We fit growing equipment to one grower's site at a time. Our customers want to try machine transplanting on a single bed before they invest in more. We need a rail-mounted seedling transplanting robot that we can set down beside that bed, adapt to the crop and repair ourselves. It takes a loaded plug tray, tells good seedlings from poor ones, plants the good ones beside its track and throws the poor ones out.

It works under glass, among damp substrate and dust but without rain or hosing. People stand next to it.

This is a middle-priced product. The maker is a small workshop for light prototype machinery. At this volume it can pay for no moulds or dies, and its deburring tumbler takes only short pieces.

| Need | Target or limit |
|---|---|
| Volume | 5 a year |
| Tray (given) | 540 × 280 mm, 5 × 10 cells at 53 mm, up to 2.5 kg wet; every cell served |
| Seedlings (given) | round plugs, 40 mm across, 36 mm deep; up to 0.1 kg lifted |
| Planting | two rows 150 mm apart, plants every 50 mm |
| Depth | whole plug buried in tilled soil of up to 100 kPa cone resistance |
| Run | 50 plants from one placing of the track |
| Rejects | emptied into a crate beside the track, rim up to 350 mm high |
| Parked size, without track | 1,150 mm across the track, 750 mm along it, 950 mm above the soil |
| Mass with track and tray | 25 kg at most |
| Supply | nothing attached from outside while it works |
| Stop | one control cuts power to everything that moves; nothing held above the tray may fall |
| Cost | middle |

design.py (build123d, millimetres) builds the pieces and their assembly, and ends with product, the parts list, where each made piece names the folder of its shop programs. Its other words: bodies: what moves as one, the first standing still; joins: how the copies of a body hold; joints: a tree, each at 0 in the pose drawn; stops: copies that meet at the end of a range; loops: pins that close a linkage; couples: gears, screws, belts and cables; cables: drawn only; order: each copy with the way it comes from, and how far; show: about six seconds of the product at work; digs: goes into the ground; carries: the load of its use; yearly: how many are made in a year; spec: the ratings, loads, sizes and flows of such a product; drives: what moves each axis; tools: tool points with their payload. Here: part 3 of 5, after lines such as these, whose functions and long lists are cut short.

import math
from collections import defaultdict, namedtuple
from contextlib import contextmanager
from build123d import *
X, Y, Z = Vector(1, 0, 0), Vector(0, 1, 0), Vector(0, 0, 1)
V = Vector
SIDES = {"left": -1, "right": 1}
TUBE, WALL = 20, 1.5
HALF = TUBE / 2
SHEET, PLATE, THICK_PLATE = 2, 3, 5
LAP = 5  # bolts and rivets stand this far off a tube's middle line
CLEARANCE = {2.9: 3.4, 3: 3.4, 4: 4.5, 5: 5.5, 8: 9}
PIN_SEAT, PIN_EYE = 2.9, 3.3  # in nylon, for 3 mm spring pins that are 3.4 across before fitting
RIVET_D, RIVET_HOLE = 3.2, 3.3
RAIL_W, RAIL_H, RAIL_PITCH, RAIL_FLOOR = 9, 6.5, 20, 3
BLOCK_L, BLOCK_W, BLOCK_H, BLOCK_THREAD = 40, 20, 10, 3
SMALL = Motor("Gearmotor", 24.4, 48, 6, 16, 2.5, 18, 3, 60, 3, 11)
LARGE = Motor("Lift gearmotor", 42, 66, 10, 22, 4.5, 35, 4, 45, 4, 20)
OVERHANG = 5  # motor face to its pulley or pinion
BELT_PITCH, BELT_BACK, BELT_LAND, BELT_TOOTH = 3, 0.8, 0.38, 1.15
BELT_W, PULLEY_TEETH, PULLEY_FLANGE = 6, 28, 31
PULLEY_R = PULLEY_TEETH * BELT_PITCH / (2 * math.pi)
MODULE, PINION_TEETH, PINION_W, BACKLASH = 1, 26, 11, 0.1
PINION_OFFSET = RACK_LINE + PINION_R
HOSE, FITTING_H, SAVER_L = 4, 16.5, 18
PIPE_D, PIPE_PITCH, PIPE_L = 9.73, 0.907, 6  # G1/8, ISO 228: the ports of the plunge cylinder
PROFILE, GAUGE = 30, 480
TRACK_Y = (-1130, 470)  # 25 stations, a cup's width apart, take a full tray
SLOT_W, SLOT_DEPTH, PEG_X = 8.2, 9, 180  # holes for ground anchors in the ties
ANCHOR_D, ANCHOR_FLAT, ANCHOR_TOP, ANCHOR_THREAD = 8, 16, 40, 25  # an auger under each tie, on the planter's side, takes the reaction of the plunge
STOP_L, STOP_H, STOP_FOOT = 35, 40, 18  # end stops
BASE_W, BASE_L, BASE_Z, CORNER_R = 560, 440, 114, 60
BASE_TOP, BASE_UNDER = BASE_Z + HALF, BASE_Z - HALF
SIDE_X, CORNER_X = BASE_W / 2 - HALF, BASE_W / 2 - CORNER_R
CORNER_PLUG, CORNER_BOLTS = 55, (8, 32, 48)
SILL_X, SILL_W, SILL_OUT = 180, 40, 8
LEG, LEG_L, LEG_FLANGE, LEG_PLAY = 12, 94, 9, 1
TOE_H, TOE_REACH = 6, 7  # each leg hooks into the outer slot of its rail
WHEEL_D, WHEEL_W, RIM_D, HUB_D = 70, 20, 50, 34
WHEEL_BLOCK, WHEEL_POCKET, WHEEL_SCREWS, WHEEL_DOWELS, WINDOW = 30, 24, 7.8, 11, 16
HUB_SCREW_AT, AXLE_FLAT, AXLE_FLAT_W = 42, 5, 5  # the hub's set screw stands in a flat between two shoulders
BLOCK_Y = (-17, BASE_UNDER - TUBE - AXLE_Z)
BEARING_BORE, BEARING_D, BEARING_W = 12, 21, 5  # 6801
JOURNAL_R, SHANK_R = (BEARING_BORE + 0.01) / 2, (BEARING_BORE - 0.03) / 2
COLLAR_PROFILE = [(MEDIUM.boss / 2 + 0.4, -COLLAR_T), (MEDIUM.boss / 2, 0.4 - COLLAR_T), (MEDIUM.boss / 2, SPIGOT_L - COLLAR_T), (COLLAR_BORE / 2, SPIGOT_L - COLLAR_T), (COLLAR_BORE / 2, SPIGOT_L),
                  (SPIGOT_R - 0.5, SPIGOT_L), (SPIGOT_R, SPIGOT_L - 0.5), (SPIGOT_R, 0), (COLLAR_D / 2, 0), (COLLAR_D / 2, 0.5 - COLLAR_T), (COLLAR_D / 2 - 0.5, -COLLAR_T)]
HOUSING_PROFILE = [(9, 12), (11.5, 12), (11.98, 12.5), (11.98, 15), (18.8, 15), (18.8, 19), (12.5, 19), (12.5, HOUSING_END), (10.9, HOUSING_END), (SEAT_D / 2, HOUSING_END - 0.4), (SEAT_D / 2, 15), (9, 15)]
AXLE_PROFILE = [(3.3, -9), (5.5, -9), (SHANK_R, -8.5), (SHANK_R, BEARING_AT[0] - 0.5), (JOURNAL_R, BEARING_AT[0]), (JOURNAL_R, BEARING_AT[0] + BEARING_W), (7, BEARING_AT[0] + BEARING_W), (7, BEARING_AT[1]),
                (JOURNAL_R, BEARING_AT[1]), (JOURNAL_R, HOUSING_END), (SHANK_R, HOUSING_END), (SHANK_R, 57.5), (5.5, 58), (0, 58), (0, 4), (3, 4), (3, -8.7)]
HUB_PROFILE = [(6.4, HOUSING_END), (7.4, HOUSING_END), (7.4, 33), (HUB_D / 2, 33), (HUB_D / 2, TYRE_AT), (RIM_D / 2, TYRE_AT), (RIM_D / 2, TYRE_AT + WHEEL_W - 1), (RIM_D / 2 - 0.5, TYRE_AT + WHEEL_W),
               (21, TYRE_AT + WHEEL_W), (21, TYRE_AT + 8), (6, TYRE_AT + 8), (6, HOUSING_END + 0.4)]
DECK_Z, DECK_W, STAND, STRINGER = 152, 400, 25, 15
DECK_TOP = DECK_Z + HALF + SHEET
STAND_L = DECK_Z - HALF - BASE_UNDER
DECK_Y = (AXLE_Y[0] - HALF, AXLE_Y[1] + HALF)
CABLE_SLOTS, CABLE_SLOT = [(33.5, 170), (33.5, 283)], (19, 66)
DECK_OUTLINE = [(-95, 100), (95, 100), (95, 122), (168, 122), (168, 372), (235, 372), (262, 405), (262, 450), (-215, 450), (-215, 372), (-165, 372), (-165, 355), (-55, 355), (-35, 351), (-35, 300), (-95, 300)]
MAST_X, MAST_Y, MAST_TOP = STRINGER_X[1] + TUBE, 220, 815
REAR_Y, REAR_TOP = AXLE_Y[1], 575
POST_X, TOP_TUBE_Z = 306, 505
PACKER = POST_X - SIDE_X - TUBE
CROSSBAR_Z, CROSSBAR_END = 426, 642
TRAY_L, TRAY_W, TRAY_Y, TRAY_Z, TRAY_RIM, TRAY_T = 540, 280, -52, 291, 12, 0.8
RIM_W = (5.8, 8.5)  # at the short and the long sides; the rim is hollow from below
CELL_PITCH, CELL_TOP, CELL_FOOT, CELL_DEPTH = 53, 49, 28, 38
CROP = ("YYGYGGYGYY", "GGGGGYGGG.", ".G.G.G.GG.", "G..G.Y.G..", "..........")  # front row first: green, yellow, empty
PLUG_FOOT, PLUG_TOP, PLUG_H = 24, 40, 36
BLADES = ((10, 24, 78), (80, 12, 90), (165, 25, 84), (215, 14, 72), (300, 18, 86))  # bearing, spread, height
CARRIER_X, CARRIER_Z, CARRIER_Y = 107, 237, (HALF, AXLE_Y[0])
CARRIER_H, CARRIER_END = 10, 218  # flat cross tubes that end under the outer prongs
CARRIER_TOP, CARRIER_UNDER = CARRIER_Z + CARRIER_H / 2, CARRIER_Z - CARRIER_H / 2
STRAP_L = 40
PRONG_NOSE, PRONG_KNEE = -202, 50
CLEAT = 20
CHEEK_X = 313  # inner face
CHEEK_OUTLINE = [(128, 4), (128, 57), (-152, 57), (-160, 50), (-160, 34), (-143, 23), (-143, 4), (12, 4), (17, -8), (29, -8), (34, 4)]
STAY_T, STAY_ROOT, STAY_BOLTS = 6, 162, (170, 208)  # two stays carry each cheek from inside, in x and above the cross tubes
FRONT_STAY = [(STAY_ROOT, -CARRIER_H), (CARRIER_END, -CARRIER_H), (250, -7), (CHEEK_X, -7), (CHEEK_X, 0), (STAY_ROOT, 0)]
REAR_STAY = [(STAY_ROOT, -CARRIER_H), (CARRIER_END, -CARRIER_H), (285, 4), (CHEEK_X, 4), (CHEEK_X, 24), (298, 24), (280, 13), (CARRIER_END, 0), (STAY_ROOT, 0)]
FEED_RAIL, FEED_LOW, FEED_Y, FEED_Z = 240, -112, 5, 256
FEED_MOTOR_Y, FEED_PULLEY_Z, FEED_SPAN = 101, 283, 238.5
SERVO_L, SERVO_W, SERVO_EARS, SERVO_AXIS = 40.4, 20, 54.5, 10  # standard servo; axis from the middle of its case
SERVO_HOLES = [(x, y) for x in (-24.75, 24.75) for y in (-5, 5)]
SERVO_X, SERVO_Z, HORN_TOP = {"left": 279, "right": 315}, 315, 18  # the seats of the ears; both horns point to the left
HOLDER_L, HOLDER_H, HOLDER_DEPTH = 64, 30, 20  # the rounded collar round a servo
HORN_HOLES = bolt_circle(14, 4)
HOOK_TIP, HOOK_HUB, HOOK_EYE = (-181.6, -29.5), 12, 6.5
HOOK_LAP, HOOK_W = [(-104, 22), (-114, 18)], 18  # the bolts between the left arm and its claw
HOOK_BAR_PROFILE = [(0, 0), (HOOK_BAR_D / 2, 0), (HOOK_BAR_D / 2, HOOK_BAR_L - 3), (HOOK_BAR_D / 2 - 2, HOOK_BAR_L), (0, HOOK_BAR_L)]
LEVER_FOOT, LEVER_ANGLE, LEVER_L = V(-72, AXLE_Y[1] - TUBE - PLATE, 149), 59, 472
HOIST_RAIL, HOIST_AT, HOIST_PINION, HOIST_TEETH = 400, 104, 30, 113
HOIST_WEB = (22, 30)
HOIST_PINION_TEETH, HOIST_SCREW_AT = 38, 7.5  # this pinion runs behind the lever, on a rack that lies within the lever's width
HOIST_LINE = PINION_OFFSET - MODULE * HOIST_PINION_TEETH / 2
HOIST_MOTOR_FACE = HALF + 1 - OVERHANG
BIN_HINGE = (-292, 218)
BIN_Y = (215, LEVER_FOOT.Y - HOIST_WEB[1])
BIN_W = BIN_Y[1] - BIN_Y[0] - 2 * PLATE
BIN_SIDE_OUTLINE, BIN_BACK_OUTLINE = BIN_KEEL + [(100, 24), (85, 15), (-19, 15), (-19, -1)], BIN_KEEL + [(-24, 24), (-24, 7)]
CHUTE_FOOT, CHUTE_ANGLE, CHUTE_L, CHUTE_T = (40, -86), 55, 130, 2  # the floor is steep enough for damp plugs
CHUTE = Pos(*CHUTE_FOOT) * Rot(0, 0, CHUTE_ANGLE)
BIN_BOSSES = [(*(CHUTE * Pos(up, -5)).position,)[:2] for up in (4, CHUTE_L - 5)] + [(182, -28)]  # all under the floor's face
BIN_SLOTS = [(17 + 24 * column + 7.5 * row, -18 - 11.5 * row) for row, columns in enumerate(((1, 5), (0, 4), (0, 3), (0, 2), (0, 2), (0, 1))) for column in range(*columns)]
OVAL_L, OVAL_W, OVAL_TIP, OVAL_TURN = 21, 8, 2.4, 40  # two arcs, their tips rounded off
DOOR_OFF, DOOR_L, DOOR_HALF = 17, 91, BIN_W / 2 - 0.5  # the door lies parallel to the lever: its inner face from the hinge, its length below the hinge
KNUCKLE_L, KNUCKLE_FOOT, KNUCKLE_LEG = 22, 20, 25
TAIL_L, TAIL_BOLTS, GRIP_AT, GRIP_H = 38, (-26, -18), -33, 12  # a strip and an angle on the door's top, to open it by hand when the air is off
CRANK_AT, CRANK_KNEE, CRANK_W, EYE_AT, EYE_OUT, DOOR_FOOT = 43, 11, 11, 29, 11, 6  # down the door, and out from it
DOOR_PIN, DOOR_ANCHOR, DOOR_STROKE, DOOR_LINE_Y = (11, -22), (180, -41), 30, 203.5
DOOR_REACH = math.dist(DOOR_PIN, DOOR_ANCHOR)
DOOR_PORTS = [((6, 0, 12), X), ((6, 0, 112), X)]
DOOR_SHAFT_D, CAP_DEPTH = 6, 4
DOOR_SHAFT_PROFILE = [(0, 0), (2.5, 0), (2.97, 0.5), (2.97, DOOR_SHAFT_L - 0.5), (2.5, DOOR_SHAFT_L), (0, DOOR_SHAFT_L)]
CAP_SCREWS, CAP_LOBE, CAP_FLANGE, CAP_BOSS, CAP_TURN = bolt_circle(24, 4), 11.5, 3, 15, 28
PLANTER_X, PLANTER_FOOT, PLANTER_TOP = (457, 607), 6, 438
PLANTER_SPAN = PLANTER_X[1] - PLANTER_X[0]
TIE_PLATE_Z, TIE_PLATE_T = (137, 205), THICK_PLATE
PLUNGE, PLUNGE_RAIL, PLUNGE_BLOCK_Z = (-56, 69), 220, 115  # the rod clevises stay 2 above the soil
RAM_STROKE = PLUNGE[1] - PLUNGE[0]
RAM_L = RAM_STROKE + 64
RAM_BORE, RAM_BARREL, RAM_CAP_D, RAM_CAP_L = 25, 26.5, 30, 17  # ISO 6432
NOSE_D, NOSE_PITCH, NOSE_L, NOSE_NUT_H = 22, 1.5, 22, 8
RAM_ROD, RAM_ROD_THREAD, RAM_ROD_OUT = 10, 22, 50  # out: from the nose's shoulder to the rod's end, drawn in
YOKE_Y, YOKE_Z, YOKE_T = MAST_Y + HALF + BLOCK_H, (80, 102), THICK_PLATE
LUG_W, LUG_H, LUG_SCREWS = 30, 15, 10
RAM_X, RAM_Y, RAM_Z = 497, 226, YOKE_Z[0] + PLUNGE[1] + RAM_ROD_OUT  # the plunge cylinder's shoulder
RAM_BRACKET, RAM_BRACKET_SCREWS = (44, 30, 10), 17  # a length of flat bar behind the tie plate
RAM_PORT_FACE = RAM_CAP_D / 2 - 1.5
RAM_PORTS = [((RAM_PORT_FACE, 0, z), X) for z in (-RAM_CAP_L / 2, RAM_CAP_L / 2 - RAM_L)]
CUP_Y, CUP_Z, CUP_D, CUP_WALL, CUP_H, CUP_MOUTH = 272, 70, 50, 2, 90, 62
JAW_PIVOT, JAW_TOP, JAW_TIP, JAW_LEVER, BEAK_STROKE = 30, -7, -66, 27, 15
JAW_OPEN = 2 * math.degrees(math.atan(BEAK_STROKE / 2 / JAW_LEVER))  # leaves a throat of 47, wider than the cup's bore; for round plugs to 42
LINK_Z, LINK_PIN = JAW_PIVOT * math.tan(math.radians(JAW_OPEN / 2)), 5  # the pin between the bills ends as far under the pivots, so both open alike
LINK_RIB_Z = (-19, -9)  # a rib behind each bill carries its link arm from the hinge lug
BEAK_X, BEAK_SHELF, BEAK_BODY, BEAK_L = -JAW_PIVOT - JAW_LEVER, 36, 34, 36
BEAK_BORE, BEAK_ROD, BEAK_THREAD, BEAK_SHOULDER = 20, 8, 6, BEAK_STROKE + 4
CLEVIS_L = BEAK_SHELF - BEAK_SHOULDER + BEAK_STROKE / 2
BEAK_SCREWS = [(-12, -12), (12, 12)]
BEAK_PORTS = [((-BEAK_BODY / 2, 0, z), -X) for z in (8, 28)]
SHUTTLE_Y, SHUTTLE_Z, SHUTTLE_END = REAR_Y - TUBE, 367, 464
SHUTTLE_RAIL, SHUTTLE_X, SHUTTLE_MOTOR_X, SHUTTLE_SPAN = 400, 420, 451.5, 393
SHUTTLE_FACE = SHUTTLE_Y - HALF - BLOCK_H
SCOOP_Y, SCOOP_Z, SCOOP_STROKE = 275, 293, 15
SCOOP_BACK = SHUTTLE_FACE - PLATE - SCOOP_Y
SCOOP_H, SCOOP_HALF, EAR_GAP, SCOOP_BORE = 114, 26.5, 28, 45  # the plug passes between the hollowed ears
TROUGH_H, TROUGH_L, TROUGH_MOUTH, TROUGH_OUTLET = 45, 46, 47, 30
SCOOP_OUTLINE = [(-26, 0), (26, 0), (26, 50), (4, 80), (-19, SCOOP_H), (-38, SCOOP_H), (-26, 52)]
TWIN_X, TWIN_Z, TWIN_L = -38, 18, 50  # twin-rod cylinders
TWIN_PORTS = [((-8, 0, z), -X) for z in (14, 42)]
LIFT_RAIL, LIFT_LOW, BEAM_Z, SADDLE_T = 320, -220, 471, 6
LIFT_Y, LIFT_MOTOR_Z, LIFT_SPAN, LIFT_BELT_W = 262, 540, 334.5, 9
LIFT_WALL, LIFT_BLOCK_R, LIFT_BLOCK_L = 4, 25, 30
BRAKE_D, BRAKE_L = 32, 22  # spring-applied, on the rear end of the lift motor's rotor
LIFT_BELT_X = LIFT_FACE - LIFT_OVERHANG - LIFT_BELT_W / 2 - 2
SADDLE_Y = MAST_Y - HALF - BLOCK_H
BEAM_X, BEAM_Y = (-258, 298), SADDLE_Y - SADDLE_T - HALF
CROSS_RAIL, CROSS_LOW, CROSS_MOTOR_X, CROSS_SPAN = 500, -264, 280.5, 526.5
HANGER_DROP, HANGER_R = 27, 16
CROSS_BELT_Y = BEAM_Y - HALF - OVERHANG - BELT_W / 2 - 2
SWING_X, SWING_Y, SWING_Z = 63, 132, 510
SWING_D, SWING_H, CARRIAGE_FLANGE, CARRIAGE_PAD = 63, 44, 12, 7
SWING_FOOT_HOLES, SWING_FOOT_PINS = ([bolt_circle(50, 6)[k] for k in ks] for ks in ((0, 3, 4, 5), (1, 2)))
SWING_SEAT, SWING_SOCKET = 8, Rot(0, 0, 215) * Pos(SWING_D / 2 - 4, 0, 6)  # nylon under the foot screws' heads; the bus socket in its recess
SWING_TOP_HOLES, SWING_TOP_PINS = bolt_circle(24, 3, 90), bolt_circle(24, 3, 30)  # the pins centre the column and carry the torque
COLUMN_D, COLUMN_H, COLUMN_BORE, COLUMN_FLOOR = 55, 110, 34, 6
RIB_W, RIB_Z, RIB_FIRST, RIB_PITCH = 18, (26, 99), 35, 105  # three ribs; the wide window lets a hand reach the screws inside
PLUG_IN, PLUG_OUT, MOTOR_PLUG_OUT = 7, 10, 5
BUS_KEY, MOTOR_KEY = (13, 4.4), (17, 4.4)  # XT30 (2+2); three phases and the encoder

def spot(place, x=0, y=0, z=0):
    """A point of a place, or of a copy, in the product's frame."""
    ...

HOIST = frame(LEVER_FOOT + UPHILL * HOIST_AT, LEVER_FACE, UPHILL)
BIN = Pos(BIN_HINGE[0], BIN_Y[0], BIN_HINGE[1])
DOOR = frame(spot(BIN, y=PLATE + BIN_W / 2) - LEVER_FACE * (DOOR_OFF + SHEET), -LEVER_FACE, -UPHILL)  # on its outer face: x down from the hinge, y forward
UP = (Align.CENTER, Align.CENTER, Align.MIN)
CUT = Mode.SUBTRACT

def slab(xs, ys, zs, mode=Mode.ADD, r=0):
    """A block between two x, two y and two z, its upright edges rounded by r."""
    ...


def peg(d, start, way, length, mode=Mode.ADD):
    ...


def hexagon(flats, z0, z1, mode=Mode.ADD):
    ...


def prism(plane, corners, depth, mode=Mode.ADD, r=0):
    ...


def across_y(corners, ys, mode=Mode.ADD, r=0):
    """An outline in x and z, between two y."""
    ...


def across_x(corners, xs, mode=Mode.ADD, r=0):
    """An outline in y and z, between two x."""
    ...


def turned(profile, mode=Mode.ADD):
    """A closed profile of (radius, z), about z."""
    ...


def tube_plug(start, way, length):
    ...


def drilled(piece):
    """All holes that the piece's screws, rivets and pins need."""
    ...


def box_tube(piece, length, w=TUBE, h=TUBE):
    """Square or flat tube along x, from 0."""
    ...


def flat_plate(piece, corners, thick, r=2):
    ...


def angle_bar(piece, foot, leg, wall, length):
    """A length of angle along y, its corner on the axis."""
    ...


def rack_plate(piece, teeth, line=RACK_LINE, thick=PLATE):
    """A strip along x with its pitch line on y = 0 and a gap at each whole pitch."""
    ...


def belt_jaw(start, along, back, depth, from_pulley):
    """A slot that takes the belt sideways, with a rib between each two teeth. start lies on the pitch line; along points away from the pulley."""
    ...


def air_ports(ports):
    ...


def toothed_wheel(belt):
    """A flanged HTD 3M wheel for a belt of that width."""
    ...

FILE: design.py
def make_idler_pulley(belt):
    with BuildPart() as idler:
        toothed_wheel(belt)
        turned([(10, belt + 3.6), (11, belt + 3.6), (11, belt + 4), (10, belt + 4)], CUT)
        turned([(0, 0), (4.05, 0), (4.05, 1.95), (5.55, 1.95), (5.55, belt + 2.05), (4.05, belt + 2.05), (4.05, belt + 4), (0, belt + 4)], CUT)
    return idler.part


def make_idler_sleeve(belt):
    with BuildPart() as sleeve:  # the inner rings of the idler's bearings
        turned([(2.05, -2), (4, -2), (4, 2), (5.5, 2), (5.5, belt + 2), (4, belt + 2), (4, belt + 5), (2.05, belt + 5)])
    return sleeve.part


def make_belt(span, width):
    land, first = PULLEY_R - BELT_LAND, 3 * BELT_PITCH
    with BuildPart() as belt:
        with BuildSketch(Plane.XY.offset(-width / 2)):
            with Locations((span / 2, 0)):
                SlotCenterToCenter(span, 2 * (PULLEY_R + BELT_BACK))
                SlotCenterToCenter(span, 2 * land, mode=CUT)
            count = round((span - 2 * first) / BELT_PITCH)  # teeth on the free runs only
            teeth = [(first + k * BELT_PITCH / 2, land - BELT_TOOTH * (k % 2)) for k in range(2 * count + 1)]
            with Locations(Pos(0, 0), Pos(first + teeth[-1][0], 0) * Rot(0, 0, 180)):
                Polygon(*teeth, (teeth[-1][0], PULLEY_R), (first, PULLEY_R), align=None)
        extrude(amount=width)
    return belt.part


def spur_pinion(piece, teeth):
    pitch = MODULE * teeth / 2
    base, root, tip = pitch * math.cos(math.radians(20)), pitch - 1.25 * MODULE, pitch + MODULE
    involute = lambda r: math.sqrt(max((r / base) ** 2 - 1, 0)) - math.acos(min(base / r, 1))
    half_gap = lambda r: (math.pi * MODULE / 4 + BACKLASH / 2) / pitch + involute(r) - involute(pitch)
    flank = lambda s: [(r * math.cos(half_gap(r)), s * r * math.sin(half_gap(r))) for r in (root, base, pitch, tip + 0.1)]
    with BuildSketch() as gap:
        with BuildLine():
            for s in (1, -1):
                Line(*flank(s)[:2])
                ThreePointArc(*flank(s)[1:])
            Line(flank(1)[0], flank(-1)[0])
            Line(flank(1)[3], flank(-1)[3])
        make_face()
    with BuildPart() as pinion:
        with BuildSketch():
            Circle(tip)
            Circle(SMALL.shaft / 2, mode=CUT)
            with PolarLocations(0, teeth):
                add(gap.sketch, mode=CUT)
        extrude(amount=PINION_W)
        drilled(piece)
    return pinion.part


def make_pinion():
    return spur_pinion("Pinion", PINION_TEETH)


def make_push_in_fitting(thread=5, length=4, flats=9):
    with BuildPart() as fitting:
        turned([(0, 0), (4.4, 0), (4.4, 13), (3.2, 13), (3.2, 15), (4.9, 15), (4.9, FITTING_H), (0, FITTING_H)])
        hexagon(flats, 0, 4)
        peg(thread, (0, 0, 0), -Z, length)
        turned([(0, -length), (1.25, -length), (1.25, 2), (HOSE / 2 + 0.1, 2), (HOSE / 2 + 0.1, FITTING_H), (0, FITTING_H)], CUT)
    return fitting.part


def make_sleeve(outside, inside, length):
    with BuildPart() as sleeve:
        turned([(inside / 2, 0), (outside / 2, 0), (outside / 2, length), (inside / 2, length)])
    return sleeve.part


# ---------------------------------------------------------------- track, base and wheels


def track_section():
    with BuildSketch() as section:
        RectangleRounded(PROFILE, PROFILE, 1.5)
        with PolarLocations(PROFILE / 2, 4):
            side = [(1, SLOT_W / 2), (-2.2, SLOT_W / 2), (-2.2, 8.2), (-5, 8.2), (-SLOT_DEPTH, 4.2)]
            Polygon(*side, *[(x, -y) for x, y in reversed(side)], align=None, mode=CUT)
        Circle(3.4, mode=CUT)  # core for M8
    return section.sketch


def track_profile(piece, length):
    with BuildPart() as profile:
        extrude(Plane.YZ * track_section(), amount=length)
        drilled(piece)
    return profile.part


def make_track_rail():
    return track_profile("Track rail", TRACK_Y[1] - TRACK_Y[0])


def make_track_tie():
    return track_profile("Track tie", GAUGE - PROFILE)


def make_track_stop():
    with BuildPart() as stop:
        across_y([(0, 0), (STOP_L, 0), (STOP_L, STOP_FOOT), (14, STOP_FOOT), (7, STOP_H), (0, STOP_H)], (-12, 12))
        slab((0, 12), (-3.8, 3.8), (-2, 0))  # key in the rail's slot
        drilled("Track stop")
    return stop.part


def make_slot_nut():
    with BuildPart() as nut:
        across_x([(-7.8, 0), (-7.8, -2.4), (-5.5, -4.6), (5.5, -4.6), (7.8, -2.4), (7.8, 0)], (-8, 8))
        peg(5, (0, 0, 0), -Z, 5, CUT)
    return nut.part


def make_ground_anchor():
    with BuildPart() as anchor:
        peg(ANCHOR_D, (0, 0, 0), Z, ANCHOR_TOP)
        chamfer(anchor.edges().sort_by(Axis.Z)[-1], 0.8)
        Box(ANCHOR_FLAT, ANCHOR_D, SLOT_DEPTH, align=UP)  # the flat that it is screwed in by; the nut draws it onto the floor of the tie's lower slot
    return anchor.part


def make_anchor_nut():
    with BuildPart() as nut:  # DIN 6923 M8
        turned([(0, 0), (8.95, 0), (8.95, 1.2), (6, 2.4), (0, 2.4)])
        hexagon(13, 0, 8)
        peg(ANCHOR_D, (0, 0, 0), Z, 8, CUT)
    return nut.part


def make_base_front_tube():
    return box_tube("Base front tube", 2 * CORNER_X)


def make_base_side_tube():
    return box_tube("Base side tube", BASE_L - CORNER_R)


def make_base_rear_tube():
    return box_tube("Base rear tube", BASE_W - 2 * TUBE)


def make_sill():
    return box_tube("Sill", BASE_L + 2 * SILL_OUT, SILL_W)


def make_base_corner():
    with BuildPart() as corner:
        with BuildSketch(Plane.XZ):
            with Locations((CORNER_R - HALF, 0)):
                RectangleRounded(TUBE, TUBE, 1)
        revolve(axis=Axis.Z, revolution_arc=90)
        for start, way in ((X * (CORNER_R - HALF), -Y), (Y * (CORNER_R - HALF), -X)):
            tube_plug(start, way, CORNER_PLUG)
            for k in CORNER_BOLTS:
                peg(CLEARANCE[3], start + way * k - Z * HALF, Z, TUBE, CUT)
    return corner.part


def make_base_gusset():
    return flat_plate("Base gusset", [(-HALF, -HALF), (23, -HALF), (23, HALF), (HALF, 23), (-HALF, 23)], SHEET)


def make_guide_leg():
    face = (GAUGE + PROFILE) / 2 + LEG_PLAY - SIDE_X
    with BuildPart() as leg:
        slab((face, face + LEG), (-LEG / 2, LEG / 2), (-LEG_L, 0), r=1.5)
        chamfer(leg.edges().group_by(Axis.Z)[0], 1)
        slot, tip = PROFILE / 2 - BASE_UNDER, face - LEG_PLAY - TOE_REACH
        across_y([(x, slot + s * z) for s in (-1, 1) for x, z in ((face + 2, TOE_H / 2), (tip + 1, TOE_H / 2), (tip, TOE_H / 2 - 1))[::s]], (-LEG / 2, LEG / 2))
        slab((face, HALF), (-18, 18), (-LEG_FLANGE, 0), r=3)
        drilled("Guide leg")
    return leg.part


def make_wheel_block():
    half = WHEEL_BLOCK / 2
    with BuildPart() as block:
        slab((-half, half), BLOCK_Y, (-half, half))
        peg(WHEEL_POCKET, (0, 0, half), -Z, WHEEL_BLOCK - PLATE, CUT)
        peg(WINDOW, (-half, 0, 0), X, WHEEL_BLOCK, CUT)  # reaches the axle's set screw
        drilled("Wheel block")
    return block.part


def turned_piece(piece, profile):
    with BuildPart() as part:
        turned(profile)
        drilled(piece)
    return part.part


def make_bearing_housing():
    return turned_piece("Bearing housing", HOUSING_PROFILE)


def make_motor_collar():
    return turned_piece("Motor collar", COLLAR_PROFILE)


def make_wheel_axle():
    with BuildPart() as axle:
        turned(AXLE_PROFILE)
        slab((AXLE_FLAT, BEARING_BORE), (-SHANK_R, SHANK_R), (HUB_SCREW_AT - AXLE_FLAT_W / 2, HUB_SCREW_AT + AXLE_FLAT_W / 2), CUT)
        drilled("Wheel axle")
    return axle.part


def make_wheel_hub():
    return turned_piece("Wheel hub", HUB_PROFILE)


def make_tyre():
    with BuildPart() as tyre:
        peg(WHEEL_D, (0, 0, 0), Z, WHEEL_W)
        fillet(tyre.edges().filter_by(GeomType.CIRCLE), 2.5)
        peg(RIM_D + 0.1, (0, 0, 0), Z, WHEEL_W, CUT)
    return tyre.part


def make_deck_stand():
    return box_tube("Deck stand", STAND_L, STAND, STAND)


def make_front_deck_tube():
    return box_tube("Front deck tube", DECK_W)


def make_rear_deck_tube():
    return box_tube("Rear deck tube", DECK_W)


def make_deck_stringer():
    return box_tube("Deck stringer", DECK_Y[1] - DECK_Y[0], STRINGER, STRINGER)


def make_spine():
    return box_tube("Spine", DECK_Y[1] - DECK_Y[0] + HALF)


def cable_slot(x, y, grown, zs, mode=Mode.ADD):
    w, l = (size / 2 + grown for size in CABLE_SLOT)
    slab((x - w, x + w), (y - l, y + l), zs, mode, 8 + grown)


def make_grommet():
    with BuildPart() as grommet:
        for grown, zs in ((1, (-1, 0)), (0, (0, SHEET)), (2, (SHEET, SHEET + 1))):
            cable_slot(0, 0, grown, zs)
        cable_slot(0, 0, -1.2, (-1, SHEET + 1), CUT)
    return grommet.part


def make_deck_plate():
    with BuildPart() as plate:
        prism(Plane.XY, DECK_OUTLINE, SHEET, r=3)
        for x, y in CABLE_SLOTS:
            cable_slot(x, y, 0, (0, SHEET), CUT)
        drilled("Deck plate")
    return plate.part


# ---------------------------------------------------------------- upper frame


def make_mast():
    return box_tube("Mast", MAST_TOP - DECK_TOP)


def make_rear_left_post():
    return box_tube("Rear left post", REAR_TOP - DECK_TOP)


def make_front_right_post():
    return box_tube("Front right post", TOP_TUBE_Z + HALF - BASE_UNDER)


def make_rear_right_post():
    return box_tube("Rear right post", REAR_TOP - BASE_UNDER)


def make_post_packer():
    with BuildPart() as packer:
        slab((0, PACKER), (-HALF, HALF), (-HALF, HALF))
        drilled("Post packer")
    return packer.part


def make_left_top_tube():
    return box_tube("Left top tube", REAR_Y - MAST_Y + TUBE)


def make_right_top_tube():
    return box_tube("Right top tube", REAR_Y - MAST_Y + TUBE)


def make_rear_top_bar():
    return box_tube("Rear top bar", POST_X - MAST_X + TUBE)


def make_planter_crossbar():
    return box_tube("Planter crossbar", CROSSBAR_END - MAST_X + HALF)


# ---------------------------------------------------------------- tray carrier


def make_front_carrier_post():
    return box_tube("Front carrier post", CARRIER_UNDER - BASE_TOP)


def make_rear_carrier_post():
    return box_tube("Rear carrier post", CARRIER_UNDER - DECK_Z - HALF)


def make_carrier_tube():
    return box_tube("Carrier tube", 2 * CARRIER_END, h=CARRIER_H)


def make_post_strap():
    with BuildPart() as plate:
        with BuildSketch():
            RectangleRounded(TUBE, STRAP_L, 2)
            with GridLocations(2 * LAP, 2 * LAP, 2, 4):
                Circle(RIVET_HOLE / 2, mode=CUT)
        extrude(amount=SHEET)
    return plate.part


def make_prong():
    high, tail = TRAY_Z - CARRIER_TOP, CARRIER_Y[1] + HALF
    return flat_plate("Prong", [(PRONG_NOSE, 0), (tail, 0), (tail, CLEAT), (tail - 22, CLEAT + 6), (tail - 32, high - 6), (PRONG_KNEE, high), (PRONG_NOSE + 55, high), (PRONG_NOSE, 14)], PLATE, 5)


def make_prong_cleat():
    with BuildPart() as cleat:
        angle_bar("Prong cleat", CLEAT, CLEAT, SHEET, TUBE)
    return cleat.part


def tension_slot(x, y, turn=0):
    with BuildSketch() as slot:
        with Locations((x, y)):
            SlotCenterToCenter(6, CLEARANCE[4] + 0.1, rotation=turn)
    extrude(slot.sketch, amount=PLATE, mode=CUT)


def make_cheek():
    with BuildPart() as cheek:
        prism(Plane.XY, CHEEK_OUTLINE, PLATE, r=4)
        with Locations((-20, FEED_PULLEY_Z - CARRIER_TOP + 3, 0)):  # a row of spare holes
            with GridLocations(RAIL_PITCH, 1, 9, 1):
                Hole(1.5)
        drilled("Cheek")
        tension_slot(FEED_MOTOR_Y - FEED_SPAN, FEED_PULLEY_Z - CARRIER_TOP)
    return cheek.part


def make_front_cheek_stay():
    return flat_plate("Front cheek stay", FRONT_STAY, STAY_T, 1)


def make_rear_cheek_stay():
    return flat_plate("Rear cheek stay", REAR_STAY, STAY_T, 1)


def servo_holder(side):
    """About the middle of the servo's ears: y up, z outward. The left collar stands over the tray's rim, the right one over the cheek."""
    seat, belt = CHEEK_X - BLOCK_H - SERVO_X[side], FEED_PULLEY_Z + PULLEY_R - SERVO_Z
    half_l, half_w = SERVO_L / 2 + 0.3, SERVO_W / 2 + 0.3
    with BuildPart() as holder:
        with BuildSketch():
            SlotOverall(HOLDER_L, HOLDER_H)
        extrude(amount=SIDES[side] * HOLDER_DEPTH)
        if side == "left":
            slab((-HOLDER_L / 2, HOLDER_L / 2), (-HOLDER_H / 2, -8), (-HOLDER_DEPTH, -9), CUT)  # room for the rim
            slab((-14, 14), (-24, -13), (-7, seat + 8))
        else:
            slab((-14, 14), (-HOLDER_H / 2, -half_w), (seat, 0))
            slab((-14, 14), (-24, -13), (seat - 7, seat + 8))
        slab((-14, 14), (FEED_Z - SERVO_Z - 12, -14), (seat - 7, seat), r=2)
        slab((-half_l, half_l), (-half_w, half_w), (-HOLDER_DEPTH, HOLDER_DEPTH), CUT)
        belt_jaw((0, belt, seat - 0.2), X, Y, 9, FEED_MOTOR_Y - FEED_Y)
        slab((-14, 14), (belt - 2 * PULLEY_R - 2, belt - 2 * PULLEY_R + 3), (seat - 1.5, seat), CUT)  # room for the returning run
        drilled(f"{side.capitalize()} servo holder")
    return holder.part


def make_left_servo_holder():
    return servo_holder("left")


def make_right_servo_holder():
    return servo_holder("right")

def make_servo():
    with BuildPart() as servo:
        slab((SERVO_AXIS - SERVO_L / 2, SERVO_AXIS + SERVO_L / 2), (-SERVO_W / 2, SERVO_W / 2), (-26.7, 10), r=1)
        slab((SERVO_AXIS - SERVO_EARS / 2, SERVO_AXIS + SERVO_EARS / 2), (-9.5, 9.5), (0, 2.5), r=1.5)
        peg(13, (0, 0, 10), Z, 1.6)
        peg(6, (0, 0, 3.9), Z, 8, CUT)
        for x, y in SERVO_HOLES:
            peg(3.6, (x + SERVO_AXIS, y, 0), Z, 2.5, CUT)
    return servo.part


def make_servo_horn():
    with BuildPart() as horn:
        turned([(0, 4), (2.95, 4), (2.95, 12), (4.5, 12), (4.5, 14.5), (10, 14.5), (10, HORN_TOP), (0, HORN_TOP)])
        for x, y in HORN_HOLES:
            peg(3, (x, y, HORN_TOP), -Z, 3.5, CUT)
    return horn.part


def curved_arm(piece, outer, inner, eyes, thick):
    """A plate between two arcs, each by three points, with round ends: (middle, radius)."""
    with BuildPart() as arm:
        with BuildSketch():
            with BuildLine():
                ThreePointArc(*outer)
                Line(outer[2], inner[0])
                ThreePointArc(*inner)
                Line(inner[2], outer[0])
            make_face()
            for middle, r in eyes:
                with Locations(middle):
                    Circle(r)
        extrude(amount=thick)
        drilled(piece)
    return arm.part


def make_left_hook_arm():
    y, z = HOOK_LAP[1]
    return curved_arm("Left hook arm", [(7, 9), (-68, 37), (y - 3, z + 8)], [(y + 3, z - 8), (-68, 18), (-8, -8)], [((0, 0), HOOK_HUB), ((y, z), HOOK_W / 2)], THICK_PLATE)


def make_hook_claw():
    y, z = HOOK_TIP
    return curved_arm("Hook claw", [(-100, 30), (-150, 8), (y - 5, z + 3.5)], [(y + 5, z - 3.5), (-142, -4), (-96, 16)], [(HOOK_TIP, HOOK_EYE)], THICK_PLATE)


def make_right_hook_arm():
    y, z = HOOK_TIP
    return curved_arm("Right hook arm", [(8, 7), (-80, 58), (y - 6, z + 1)], [(y + 6, z - 1), (-80, 40), (-8, -5)], [((0, 0), HOOK_HUB), (HOOK_TIP, HOOK_EYE)], PLATE)


def make_hook_bar():
    return turned_piece("Hook bar", HOOK_BAR_PROFILE)


def frustum(low, high):
    """Between two rounded rectangles, each (length, width, corner, z)."""
    with BuildPart() as solid:
        for length, width, corner, z in (low, high):
            with BuildSketch(Plane.XY.offset(z)):
                RectangleRounded(length, width, corner)
        loft(ruled=True)
    return solid.part


def make_plug_tray():
    t, cells = TRAY_T, GridLocations(CELL_PITCH, CELL_PITCH, len(CROP[0]), len(CROP)).locations
    outer = frustum((CELL_FOOT, CELL_FOOT, 5, -CELL_DEPTH), (CELL_TOP, CELL_TOP, 5, 0))
    inner = frustum((CELL_FOOT - 2 * t, CELL_FOOT - 2 * t, 4.5, t - CELL_DEPTH), (CELL_TOP - 2 * t, CELL_TOP - 2 * t, 4.5, t))
    rim = frustum((TRAY_L, TRAY_W, 14, 0), (TRAY_L - 8, TRAY_W - 8, 12, TRAY_RIM))
    hollow = frustum((TRAY_L - 2 * t, TRAY_W - 2 * t, 14 - t, 0), (TRAY_L - 9, TRAY_W - 9, 12 - t, TRAY_RIM - t))
    x, y = TRAY_L / 2 - RIM_W[0], TRAY_W / 2 - RIM_W[1]
    with BuildPart() as tray:
        add(rim)
        add(hollow, mode=CUT)
        slab((-x - t, x + t), (-y - t, y + t), (0, TRAY_RIM), r=11 + t)
        slab((-x, x), (-y, y), (t, TRAY_RIM), CUT, 11)
        for s in (-1, 1):  # stiffening beads in the rim
            for k in range(-4, 5):
                across_x([(s * TRAY_W / 2, 1), (s * (TRAY_W / 2 - 2.5), TRAY_RIM - 0.5), (s * (TRAY_W / 2 - 4.2), TRAY_RIM - 0.5), (s * (TRAY_W / 2 - 0.7), 1)], (k * CELL_PITCH - 2, k * CELL_PITCH + 2))
        add([place * outer for place in cells])
        add([place * inner for place in cells], mode=CUT)
    return tray.part


def make_seedling():
    with BuildPart() as seedling:
        turned([(0, 0), (PLUG_FOOT / 2, 0), (PLUG_TOP / 2, PLUG_H), (0, PLUG_H)])
        for bearing, spread, height in BLADES:
            for share, width in ((0, 5), (0.45, 5.5), (1, 1)):
                with BuildSketch(Plane(Rot(0, 0, bearing) * Pos(3.5 + (spread - 3.5) * share ** 1.5, 0, PLUG_H - 2 + share * height) * Rot(0, 0, 45))):
                    Polygon((width / 2, 0), (0, 0.3 + width / 6), (-width / 2, 0), (0, -0.3 - width / 6), align=None)
            loft(ruled=True)
    return seedling.part


# ---------------------------------------------------------------- hoist and reject bin


def make_hoist_lever():
    return box_tube("Hoist lever", LEVER_L)


def make_lever_gusset():
    return flat_plate("Lever gusset", [(-78, -6), (10, -6), (10, 6), (-38, 85), (-56, 75), (-78, 14)], PLATE, 4)


def make_hoist_rack():
    return rack_plate("Hoist rack", HOIST_TEETH, HOIST_LINE, THICK_PLATE)


def make_hoist_pinion():
    return spur_pinion("Hoist pinion", HOIST_PINION_TEETH)


def make_hoist_saddle():
    """About the lever's middle under the carriage: x uphill, y forward."""
    top = HALF + BLOCK_H
    with BuildPart() as saddle:
        slab((-16, 16), (-12, HOIST_WEB[1]), (top, top + 7))
        across_y([(-16, top + 7), (16, top + 7), (HOIST_PINION, -PINION_OFFSET), (HOIST_PINION, -40), (-28, -46), (-28, 0)], HOIST_WEB)
        peg(30.6, (HOIST_PINION, -HOIST_MOTOR_FACE - PLATE, -PINION_OFFSET), Y, HOIST_WEB[1] + HOIST_MOTOR_FACE + PLATE)
        peg(SMALL.d + 0.6, (HOIST_PINION, -HOIST_MOTOR_FACE, -PINION_OFFSET), Y, HOIST_WEB[1] + HOIST_MOTOR_FACE, CUT)
        drilled("Hoist saddle")
    return saddle.part


def bin_wall(piece, outline):
    motor = spot(HOIST, HOIST_PINION, 0, -PINION_OFFSET) - spot(BIN)
    with BuildSketch() as oval:
        with BuildLine():
            for s in (-1, 1):
                ThreePointArc((s * OVAL_L / 2, 0), (0, s * OVAL_W / 2), (-s * OVAL_L / 2, 0))
        make_face()
        fillet(oval.vertices(), OVAL_TIP)
    with BuildPart() as wall:
        prism(Plane.XY, outline, PLATE, r=4)
        with BuildSketch():
            with Locations(*BIN_SLOTS):
                add(oval.sketch, rotation=OVAL_TURN)
            with Locations((motor.X, motor.Z)):
                Circle(SMALL.d / 2 + 2)
        extrude(amount=PLATE, dir=Z, mode=CUT)
        peg(DOOR_SHAFT_D + 1, (0, 0, 0), Z, PLATE, CUT)
        drilled(piece)
    return wall.part


def make_bin_side():
    return bin_wall("Bin side", BIN_SIDE_OUTLINE)


def make_bin_back():
    return bin_wall("Bin back", BIN_BACK_OUTLINE)


def make_bin_floor():
    with BuildPart() as floor:
        with BuildSketch(Plane.XZ):
            with Locations(CHUTE):
                Rectangle(CHUTE_L, CHUTE_T, align=(Align.MIN, Align.MAX))
            (x0, z0), (x1, z1) = BIN_BOSSES[1:]
            Polygon((x0, z0 - 1.2), (x1, z1 - 1.2), (x1, z1 + 1.2), (x0, z0 + 1.2), align=None)  # stay for the side that carries the door's cylinder
            with Locations(*BIN_BOSSES):
                Circle(4)
        extrude(amount=BIN_W, dir=Y)
        drilled("Bin floor")
    return floor.part


def make_bin_door():
    return flat_plate("Bin door", [(-KNUCKLE_L / 2, -DOOR_HALF), (DOOR_L, -DOOR_HALF), (DOOR_L, DOOR_HALF), (-KNUCKLE_L / 2, DOOR_HALF)], SHEET)


def make_door_tail():
    back = DOOR_HALF - KNUCKLE_FOOT
    return flat_plate("Door tail", [(-TAIL_L, back), (KNUCKLE_L / 2, back), (KNUCKLE_L / 2, DOOR_HALF), (-TAIL_L, DOOR_HALF)], PLATE)


def make_door_grip():
    with BuildPart() as grip:
        angle_bar("Door grip", CLEAT, GRIP_H, SHEET, TUBE)
    return grip.part


def make_door_knuckle():
    with BuildPart() as knuckle:
        angle_bar("Door knuckle", KNUCKLE_FOOT, KNUCKLE_LEG, PLATE, KNUCKLE_L)
    return knuckle.part


def round_link(first, second, ys):
    """A link with round ends, from one point in x and z to another, between two y."""
    with BuildSketch(Plane.XZ.offset(-max(ys))) as link:
        SlotCenterPoint((V(first) + V(second)) / 2, second, CRANK_W)
    extrude(link.sketch, amount=abs(ys[1] - ys[0]), dir=-Y)


def make_door_crank():
    """On the door's outer face; its link reaches round the bin's side to the rod end."""
    pin = spot(DOOR.inverse(), BIN_HINGE[0] + DOOR_PIN[0], DOOR_LINE_Y + 3.5, BIN_HINGE[1] + DOOR_PIN[1])
    with BuildPart() as crank:
        across_x([(DOOR_HALF - 31, 0), (pin.Y - 1, 0), (pin.Y - 1, CRANK_KNEE + 2), (DOOR_HALF, CRANK_KNEE + 2), (DOOR_HALF - 9, DOOR_FOOT), (DOOR_HALF - 31, DOOR_FOOT)], (CRANK_AT - 7, CRANK_AT + 7))
        round_link((CRANK_AT, CRANK_KNEE), (pin.X, pin.Z), (pin.Y - 7, pin.Y))
        peg(5, pin, -Y, 7, CUT)
        drilled("Door crank")
    return crank.part


def make_door_eye():
    """A spare eye at the door's rear edge, for a second link."""
    with BuildPart() as eye:
        slab((EYE_AT - 7, EYE_AT + 7), (-DOOR_HALF, 31 - DOOR_HALF), (0, DOOR_FOOT), r=1)
        round_link((EYE_AT, DOOR_FOOT), (EYE_AT, EYE_OUT), (-DOOR_HALF, 5 - DOOR_HALF))
        peg(CLEARANCE[4], (EYE_AT, -DOOR_HALF, EYE_OUT), Y, 5, CUT)
        drilled("Door eye")
    return eye.part


def make_door_shaft():
    with BuildPart() as shaft:
        turned(DOOR_SHAFT_PROFILE)
    return shaft.part


def make_hinge_cap():
    with BuildPart() as cap:
        with BuildSketch():
            Circle(10.5)
            with Locations(*CAP_SCREWS):
                Circle(CAP_LOBE / 2)
        extrude(amount=CAP_FLANGE)
        peg(CAP_BOSS, (0, 0, 0), Z, 2 * CAP_DEPTH)
        fillet(cap.edges().group_by(Axis.Z)[-1], 1)
        peg(DOOR_SHAFT_D + 0.2, (0, 0, 0), Z, CAP_DEPTH, CUT)
        peg(3, (0, 0, 2 * CAP_DEPTH), -Z, 1, CUT)
        drilled("Hinge cap")
    return cap.part


def make_insert():
    with BuildPart() as insert:
        turned([(2, -6), (2.5, -6), (2.5, 0), (2, 0)])
    return insert.part


def make_door_cylinder():
    """About its rear pivot."""
    with BuildPart() as cylinder:
        turned([(0, 6), (5.5, 6), (5.5, 120), (4, 120), (4, 127), (0, 127)])
        for z in (6, 106):
            slab((-6, 6), (-6, 6), (z, z + 13), r=2)
        slab((-6.5, 6.5), (-6.5, 6.5), (42, 90), r=4)  # taped band
        across_y([(-6, -6), (6, -6), (6, 8), (-6, 8)], (-3, 3), r=3)
        peg(6.1, (0, -3, 0), Y, 6, CUT)
        peg(4.1, (0, 0, 70), Z, 57, CUT)
        peg(10, (0, 0, 59.9), Z, 10.2 + DOOR_STROKE, CUT)
        air_ports(DOOR_PORTS)
    return cylinder.part


def make_door_piston_rod():
    with BuildPart() as rod:
        turned([(0, 60), (4.95, 60), (4.95, 70), (2, 70), (2, DOOR_REACH - 16), (0, DOOR_REACH - 16)])
    return rod.part


def make_door_cylinder_bush():
    reach = BIN_Y[0] - DOOR_LINE_Y
    with BuildPart() as bush:
        for d, y0, y1 in ((9, -5, -3.1), (6, -3.1, 3.1), (9, 3.1, reach)):
            peg(d, (0, y0, 0), Y, y1 - y0)
        peg(4.1, (0, -5, 0), Y, reach + 5, CUT)
    return bush.part


def make_rod_end():
    with BuildPart() as eye:
        peg(14, (0, -2.5, 0), Y, 5)
        peg(6.4, (0, 0, -24), Z, 18)
        Sphere(4.75, mode=CUT)
        peg(4, (0, 0, -24), Z, 10, CUT)
    return eye.part


def make_rod_end_ball():
    with BuildPart() as ball:
        Sphere(4.7, rotation=(90, 0, 0))
        Box(10, 7, 10, mode=Mode.INTERSECT)
        peg(4, (0, -3.5, 0), Y, 7, CUT)
    return ball.part


# ---------------------------------------------------------------- planter and shuttle


def make_planter_post():
    return box_tube("Planter post", PLANTER_TOP - PLANTER_FOOT)


def make_planter_tie_plate():
    right, high = PLANTER_SPAN + HALF + 2, TIE_PLATE_Z[1] - TIE_PLATE_Z[0]
    return flat_plate("Planter tie plate", [(-HALF, 0), (right, 0), (right, high), (-HALF, high)], TIE_PLATE_T)


def make_ram_bracket():
    with BuildPart() as bracket:
        Box(*RAM_BRACKET, align=(Align.CENTER, Align.MIN, Align.MIN))
        drilled("Ram bracket")
    return bracket.part


def make_ram_lug():
    with BuildPart() as lug:
        slab((-LUG_W / 2, LUG_W / 2), (-RAM_ROD, YOKE_Y - RAM_Y), (0, LUG_H))
        drilled("Ram lug")
    return lug.part


def make_plunge_cylinder():
    """ISO 6432, 25 x 125, about the shoulder behind its nose."""
    with BuildPart() as cylinder:
        peg(RAM_BARREL, (0, 0, 0), -Z, RAM_L)
        for z in (-RAM_L, -RAM_CAP_L):
            peg(RAM_CAP_D, (0, 0, z), Z, RAM_CAP_L)
        peg(NOSE_D, (0, 0, 0), Z, NOSE_L)
        slab((RAM_PORT_FACE, RAM_CAP_D), (-RAM_CAP_D, RAM_CAP_D), (-RAM_L, 0), CUT)  # the fittings seal on these flats
        peg(RAM_ROD + 0.1, (0, 0, NOSE_L), -Z, NOSE_L + RAM_CAP_L, CUT)
        peg(RAM_BORE, (0, 0, 0.1 - RAM_CAP_L), -Z, RAM_L - 2 * RAM_CAP_L + 0.2, CUT)
        for at, way in RAM_PORTS:
            peg(PIPE_D, at, -way, PIPE_L + 0.5, CUT)
    return cylinder.part


def make_plunge_piston_rod():
    piston, high = RAM_CAP_L - RAM_L + PLUNGE[1], RAM_L - 2 * RAM_CAP_L - RAM_STROKE
    with BuildPart() as rod:
        peg(RAM_BORE - 0.1, (0, 0, piston), Z, high)
        peg(RAM_ROD, (0, 0, piston), Z, RAM_L - RAM_CAP_L + RAM_ROD_OUT)
    return rod.part


def make_thin_nut(d, flats, high):
    with BuildPart() as nut:
        hexagon(flats, 0, high)
        peg(d, (0, 0, 0), Z, high, CUT)
    return nut.part


def make_planter_yoke():
    span, bar, ear = PLANTER_SPAN, YOKE_Z[1] - YOKE_Z[0], PLUNGE_BLOCK_Z + 14 - YOKE_Z[0]
    return flat_plate("Planter yoke", [(-24, 0), (span + 24, 0), (span + 24, bar), (span + 13, ear), (span - 13, ear), (span - 20, bar), (20, bar), (13, ear), (-13, ear), (-24, bar)], YOKE_T, 3)


def make_planting_cup():
    r, mouth, shelf = CUP_D / 2, CUP_MOUTH / 2, BEAK_BODY / 2 + 2
    with BuildPart() as cup:
        turned([(0, JAW_TOP + 1), (r, JAW_TOP + 1), (r, CUP_H - 14), (mouth, CUP_H - 3), (mouth, CUP_H), (0, CUP_H)])
        slab((-23, 23), (YOKE_Y + YOKE_T - CUP_Y, 0), [z - CUP_Z for z in YOKE_Z])
        slab((BEAK_X - shelf, 0), (-shelf, shelf), (BEAK_SHELF - 5, BEAK_SHELF), r=3)
        for s in (-1, 1):
            across_y([(BEAK_X - 8, BEAK_SHELF - 5), (-15, BEAK_SHELF - 5), (-15, 8)], (s * (shelf - 3), s * shelf))  # ribs under the shelf
            for ys in ((-9, -5.3), (5.3, 9)):
                across_y([(s * 20, -5), (s * 35, -5), (s * 35, 4), (s * 20, 16)], ys)
        turned([(0, JAW_TOP), (r - CUP_WALL, JAW_TOP), (r - CUP_WALL, CUP_H - 13), (mouth - CUP_WALL, CUP_H - 2), (mouth - CUP_WALL, CUP_H), (0, CUP_H)], CUT)
        peg(18, (BEAK_X, 0, BEAK_SHELF), -Z, 5, CUT)
        drilled("Planting cup")
    return cup.part


def bill(s, arm):
    """Half of the cone on side s with its hinge lug, and on a rib the arm behind the cup (between two y) that links the halves."""
    r, (low, high) = CUP_D / 2, LINK_RIB_Z
    turned([(0, JAW_TIP), (1.2, JAW_TIP), (r, JAW_TOP - 4), (r, JAW_TOP), (0, JAW_TOP)])
    slab((s * 0.15, -s * r), (-r, r), (JAW_TIP, JAW_TOP), CUT)
    across_y([(s * 26.2, 0), (s * 33.8, 0), (s * 36, -10), (s * 30, -19), (s * 10, -42), (s * 20, -8), (s * 26.2, -8)], (-5, 5))
    peg(8, (s * JAW_PIVOT, -5, 0), Y, 10)
    prism(Plane.XY.offset(low), [(s * 10, 5), (s * JAW_PIVOT, 5), (s * JAW_PIVOT, 14), (s * 18, arm[1]), (s * 10, arm[1])], high - low)
    across_y([(s * 18, low), (s * 18, high), (s * 7, LINK_Z), (-s * 2, LINK_Z - 3), (s * 9, low)], arm)
    turned([(0, JAW_TIP + 3), (r - CUP_WALL, JAW_TOP - 3.5), (r - CUP_WALL, JAW_TOP), (0, JAW_TOP)], CUT)


def make_lead_bill():
    with BuildPart() as jaw:
        bill(-1, (26, 30))
        peg(11, (0, 26, LINK_Z), Y, 4)
        peg(LINK_PIN, (0, 30, LINK_Z), Y, 4.5)
        lever = Plane(Pos(-JAW_PIVOT, 0, 0) * Rot(0, -JAW_OPEN / 2, 0) * Location(Plane.XZ.offset(-3)))
        tip, root, gap = -JAW_LEVER - 4, 2.5 - JAW_LEVER, PIN_EYE / 2
        prism(lever, [(0, 3.8), (-8, 6.5), (tip, 6.5), (tip, gap), (root, gap), (root, -gap), (tip, -gap), (tip, -6.5), (-3, -16)], 6)
        peg(PIN_EYE, (-JAW_PIVOT, -5, 0), Y, 10, CUT)
    return jaw.part


def make_second_bill():
    arm, pin, gap = (30.5, 34.5), -math.hypot(JAW_PIVOT, LINK_Z), LINK_PIN / 2 + 0.15
    with BuildPart() as jaw:
        bill(1, arm)
        fork = Plane(Pos(JAW_PIVOT, 0, 0) * Rot(0, JAW_OPEN / 2, 0) * Location(Plane.XZ.offset(-arm[1])))
        prism(fork, [(pin - 4, -7), (pin + 10, -7), (pin + 10, 7), (pin - 4, 7)], arm[1] - arm[0], r=2)
        prism(fork, [(pin - 4, -gap), (pin + 5.5, -gap), (pin + 5.5, gap), (pin - 4, gap)], arm[1] - arm[0], CUT)
        peg(PIN_EYE, (JAW_PIVOT, -5, 0), Y, 10, CUT)
    return jaw.part


def make_beak_cylinder():
    half = BEAK_BODY / 2
    with BuildPart() as cylinder:
        slab((-half, half), (-half, half), (0, BEAK_L), r=4)
        for y in (-half, half - 3):  # sensor grooves
            slab((-2, 2), (y, y + 3), (0, BEAK_L), CUT)
        peg(BEAK_ROD + 0.1, (0, 0, 0), Z, 10, CUT)
        peg(BEAK_BORE, (0, 0, 9.9), Z, 6.2 + BEAK_STROKE, CUT)
        for x, y in BEAK_SCREWS:
            peg(4, (x, y, 0), Z, 9, CUT)
        air_ports(BEAK_PORTS)
    return cylinder.part


def make_beak_piston_rod():
    with BuildPart() as rod:
        peg(BEAK_BORE - 0.1, (0, 0, 10), Z, 6)
        peg(BEAK_ROD, (0, 0, 10), -Z, 10 + BEAK_SHOULDER)
        peg(BEAK_THREAD, (0, 0, -BEAK_SHOULDER), -Z, 10)
    return rod.part


def make_rod_clevis():
    with BuildPart() as clevis:
        slab((-5, 5), (-7, 7), (-4.5, 14), r=1.5)
        peg(9.6, (0, 0, 14), Z, CLEVIS_L - 14)
        slab((-5, 5), (-3.3, 3.3), (-4.5, 10), CUT)
        peg(2.97, (0, -7, 0), Y, 14, CUT)
        peg(BEAK_THREAD, (0, 0, CLEVIS_L), -Z, 12, CUT)
    return clevis.part


def make_shuttle_beam():
    return box_tube("Shuttle beam", SHUTTLE_END - MAST_X + TUBE)


def make_shuttle_plate():
    low, right = SCOOP_Z - SHUTTLE_Z - 1, PLANTER_X[1] - SHUTTLE_X + 16
    return flat_plate("Shuttle plate", [(-14, low), (right, low), (right, low + 38), (30, low + 38), (14, -20), (14, 13), (-14, 13)], PLATE, 3)


def make_shuttle_belt_clamp():
    belt = SHUTTLE_Y + HALF + PLATE - OVERHANG - BELT_W / 2 - 2 - SHUTTLE_FACE
    with BuildPart() as clamp:
        slab((-12, 12), (0, belt + 5), (-PULLEY_R - 6, 7))
        belt_jaw((0, belt + 5, -PULLEY_R), -X, -Z, BELT_W / 2 + 5.4, SHUTTLE_MOTOR_X - SHUTTLE_X)
        drilled("Shuttle belt clamp")
    return clamp.part


def scoop(s):
    """Half of a trough that narrows downward, on side s of y, with a tall, thick ear that guides the blades."""
    outlet, mouth, ear = TROUGH_OUTLET / 2, TROUGH_MOUTH / 2, EAR_GAP / 2
    section = [(0.3, 0), (outlet + 3, 0), (SCOOP_HALF, TROUGH_H), (SCOOP_HALF, SCOOP_H - 2), (SCOOP_HALF - 2, SCOOP_H), (ear + 2, SCOOP_H), (ear, SCOOP_H - 2), (ear, TROUGH_H - 5), (0.3, TROUGH_H - 5)]
    across_x([(s * y, z) for y, z in section], (-40, 30))
    across_y(SCOOP_OUTLINE, (-30, 30), Mode.INTERSECT, 2)
    across_x([(0, 0), (s * outlet, 0), (s * mouth, TROUGH_H), (0, TROUGH_H)], (-TROUGH_L / 2, TROUGH_L / 2), CUT)
    peg(SCOOP_BORE, (0, 0, TROUGH_H), Z, SCOOP_H, CUT)


def make_fixed_scoop():
    with BuildPart() as half:
        scoop(1)
        across_x([(17.5, 6), (SCOOP_BACK, 6), (SCOOP_BACK, 18), (20, 18)], (-14, 14))
        drilled("Fixed scoop")
    return half.part


def make_moving_scoop():
    face = SCOOP_BACK - TWIN_L - 7
    with BuildPart() as half:
        scoop(-1)
        slab((TWIN_X - 8, -24), (face - 5, face), (5, 34))
        drilled("Moving scoop")
    return half.part


def make_scoop_cylinder():
    with BuildPart() as cylinder:
        slab((-8, 8), (-18, 18), (0, TWIN_L), r=2)
        for s in (-1, 1):
            peg(4.1, (0, s * 10, 20), Z, TWIN_L, CUT)
            peg(6, (0, s * 10, 14.9), Z, 5.2 + SCOOP_STROKE, CUT)
            peg(3, (0, s * 12, 0), Z, 8, CUT)
        air_ports(TWIN_PORTS)
    return cylinder.part


def make_scoop_piston_rods():
    with BuildPart() as rods:
        slab((-7, 7), (-17, 17), (TWIN_L + 1, TWIN_L + 7), r=1)
        for s in (-1, 1):
            peg(4, (0, s * 10, 20), Z, TWIN_L - 19)
            peg(5.9, (0, s * 10, 15), Z, 5)
            peg(3, (0, s * 4, TWIN_L + 1), Z, 6, CUT)
    return rods.part


# ---------------------------------------------------------------- lift, cross slide, arm, gripper and camera


def make_lift_motor_block():
    r = LIFT_BLOCK_R
    with BuildPart() as block:
        peg(2 * r, (0, 0, 0), X, LIFT_BLOCK_L)
        slab((0, LIFT_BLOCK_L), (-r, r), (-r, 0))
        slab((0, TUBE - 0.5), (-36, 36), (-r, 5 - r), r=2)
        peg(LARGE.d + 0.6, (LIFT_WALL, 0, 0), X, LIFT_BLOCK_L, CUT)
        drilled("Lift motor block")
    return block.part


def make_lift_brake():
    """About the motor's face."""
    r, seat = BRAKE_D / 2, -LARGE.length
    with BuildPart() as brake:
        turned([(0, seat - 3.5), (3.5, seat - 3.5), (3.5, seat), (r, seat), (r, seat - 5), (r - 1, seat - 6), (r, seat - 7), (r, seat - BRAKE_L + 1), (r - 1, seat - BRAKE_L), (0, seat - BRAKE_L)])
    return brake.part


def make_lift_idler_plate():
    low = DECK_TOP + 3 - LIFT_MOTOR_Z + LIFT_SPAN
    with BuildPart() as plate:
        prism(Plane.XY, [(-16, low), (16, low), (16, low + 18), (8, 10), (-8, 10), (-16, low + 18)], PLATE, r=3)
        drilled("Lift idler plate")
        tension_slot(0, 0, 90)
    return plate.part


def make_lift_saddle():
    left = LIFT_BELT_X - MAST_X - 19
    return flat_plate("Lift saddle", [(left, -9), (-20, -9), (-14, -15), (22, -15), (22, 15), (-14, 15), (-20, 9), (left, 9)], SADDLE_T, 3)


def make_lift_belt_clamp():
    run = LIFT_Y - PULLEY_R - SADDLE_Y
    with BuildPart() as clamp:
        slab((-18, 18), (0, 5), (-9, 9))
        slab((-7, 7), (0, run + 6), (-9, 9))
        slab((-7, 9), (run - 6, run + 6), (-9, 18))
        belt_jaw((LIFT_BELT_W / 2 + 0.4, run, 0), -Z, -Y, 12, LIFT_MOTOR_Z - BEAM_Z)
        drilled("Lift belt clamp")
    return clamp.part


def make_cross_beam():
    return box_tube("Cross beam", BEAM_X[1] - BEAM_X[0])


def hanger(piece):
    with BuildSketch() as outline:
        Circle(HANGER_R)
        RectangleRounded(TUBE + 2, HANGER_DROP + HALF, 2, align=(Align.CENTER, Align.MIN))
    extrude(outline.sketch, amount=PLATE)
    drilled(piece)


def make_motor_hanger():
    with BuildPart() as plate:
        hanger("Motor hanger")
    return plate.part


def make_idler_hanger():
    with BuildPart() as plate:
        hanger("Idler hanger")
        tension_slot(0, 0)
    return plate.part


def make_swing_base():
    """About the foot of the swing motor."""
    beam, belt = BEAM_Y - SWING_Y, BEAM_Z - HANGER_DROP + PULLEY_R - SWING_Z
    web, under = beam - HALF - 3, -CARRIAGE_FLANGE - CARRIAGE_PAD
    with BuildPart() as base:
        peg(SWING_D + 3, (0, 0, 0), -Z, CARRIAGE_FLANGE)
        across_x([(0, -6), (web - 4, -6), (web, -CARRIAGE_FLANGE), (beam + 12, -CARRIAGE_FLANGE), (beam + 12, under), (web, under), (web, belt - 6), (web - 14, belt - 6), (web - 14, -32), (web - 18, -20), (web - 26, -CARRIAGE_FLANGE), (0, -CARRIAGE_FLANGE)], (-19, 19))
        for x, y in SWING_FOOT_HOLES:
            peg(6.2, (x, y, -SWING_SEAT), -Z, CARRIAGE_FLANGE, CUT)
        for x in (-14, 14):  # spare holes for a tie round the belt
            peg(3, (x, web, belt + 7), -Y, 14, CUT)
        belt_jaw((0, CROSS_BELT_Y - SWING_Y - BELT_W / 2 - 0.4, belt), -X, Z, 11, CROSS_MOTOR_X - SWING_X)
        drilled("Swing base")
    return base.part


def make_swing_motor():
    r = SWING_D / 2
    with BuildPart() as motor:
        turned([(0, 0), (r, 0), (r, 11), (r - 0.6, 11.6), (r, 12.2), (r, SWING_H - 6), (r - 1.5, SWING_H - 5), (r - 1.5, SWING_H - 1), (19.05, SWING_H - 1), (19.05, SWING_H - 12.1), (0, SWING_H - 12.1)])
        for x, y in SWING_FOOT_HOLES + SWING_FOOT_PINS:
            peg(3, (x, y, 0), Z, 6, CUT)
        with BuildPart(mode=Mode.PRIVATE) as socket:
            slab((0, 6), (-8.5, 8.5), (-3.5, 3.5))
            across_x(keyed(*BUS_KEY), (-PLUG_IN, 0))
        add(SWING_SOCKET * socket.part, mode=CUT)
    return motor.part


def make_swing_motor_output():
    with BuildPart() as output:
        peg(38, (0, 0, SWING_H), -Z, 12)
        for x, y in SWING_TOP_HOLES + SWING_TOP_PINS:
            peg(3, (x, y, SWING_H), -Z, 6, CUT)
    return output.part

def make_arm_column():
    r = COLUMN_D / 2
    with BuildPart() as column:
        turned([(0, 0), (32, 0), (32, 10), (r, 10), (r, COLUMN_H), (COLUMN_BORE / 2, COLUMN_H), (COLUMN_BORE / 2, COLUMN_FLOOR), (0, COLUMN_FLOOR)])
        with BuildSketch(Plane.XY.offset(RIB_Z[0])):  # windows right through the wall
            Circle(r + 1)
            with PolarLocations(r, 3, RIB_FIRST, 3 * RIB_PITCH):
                Rectangle(COLUMN_BORE, RIB_W, mode=CUT)
        extrude(amount=RIB_Z[1] - RIB_Z[0], mode=CUT)
        slab((r - 7, r), (-2, 2), (COLUMN_H - 3, COLUMN_H), CUT)  # for the lead's tie
        drilled("Arm column")
    return column.part


def make_column_disc():
    with BuildPart() as disc:
        peg(COLUMN_BORE - 0.8, (0, 0, 0), Z, SHEET)
        drilled("Column disc")
    return disc.part
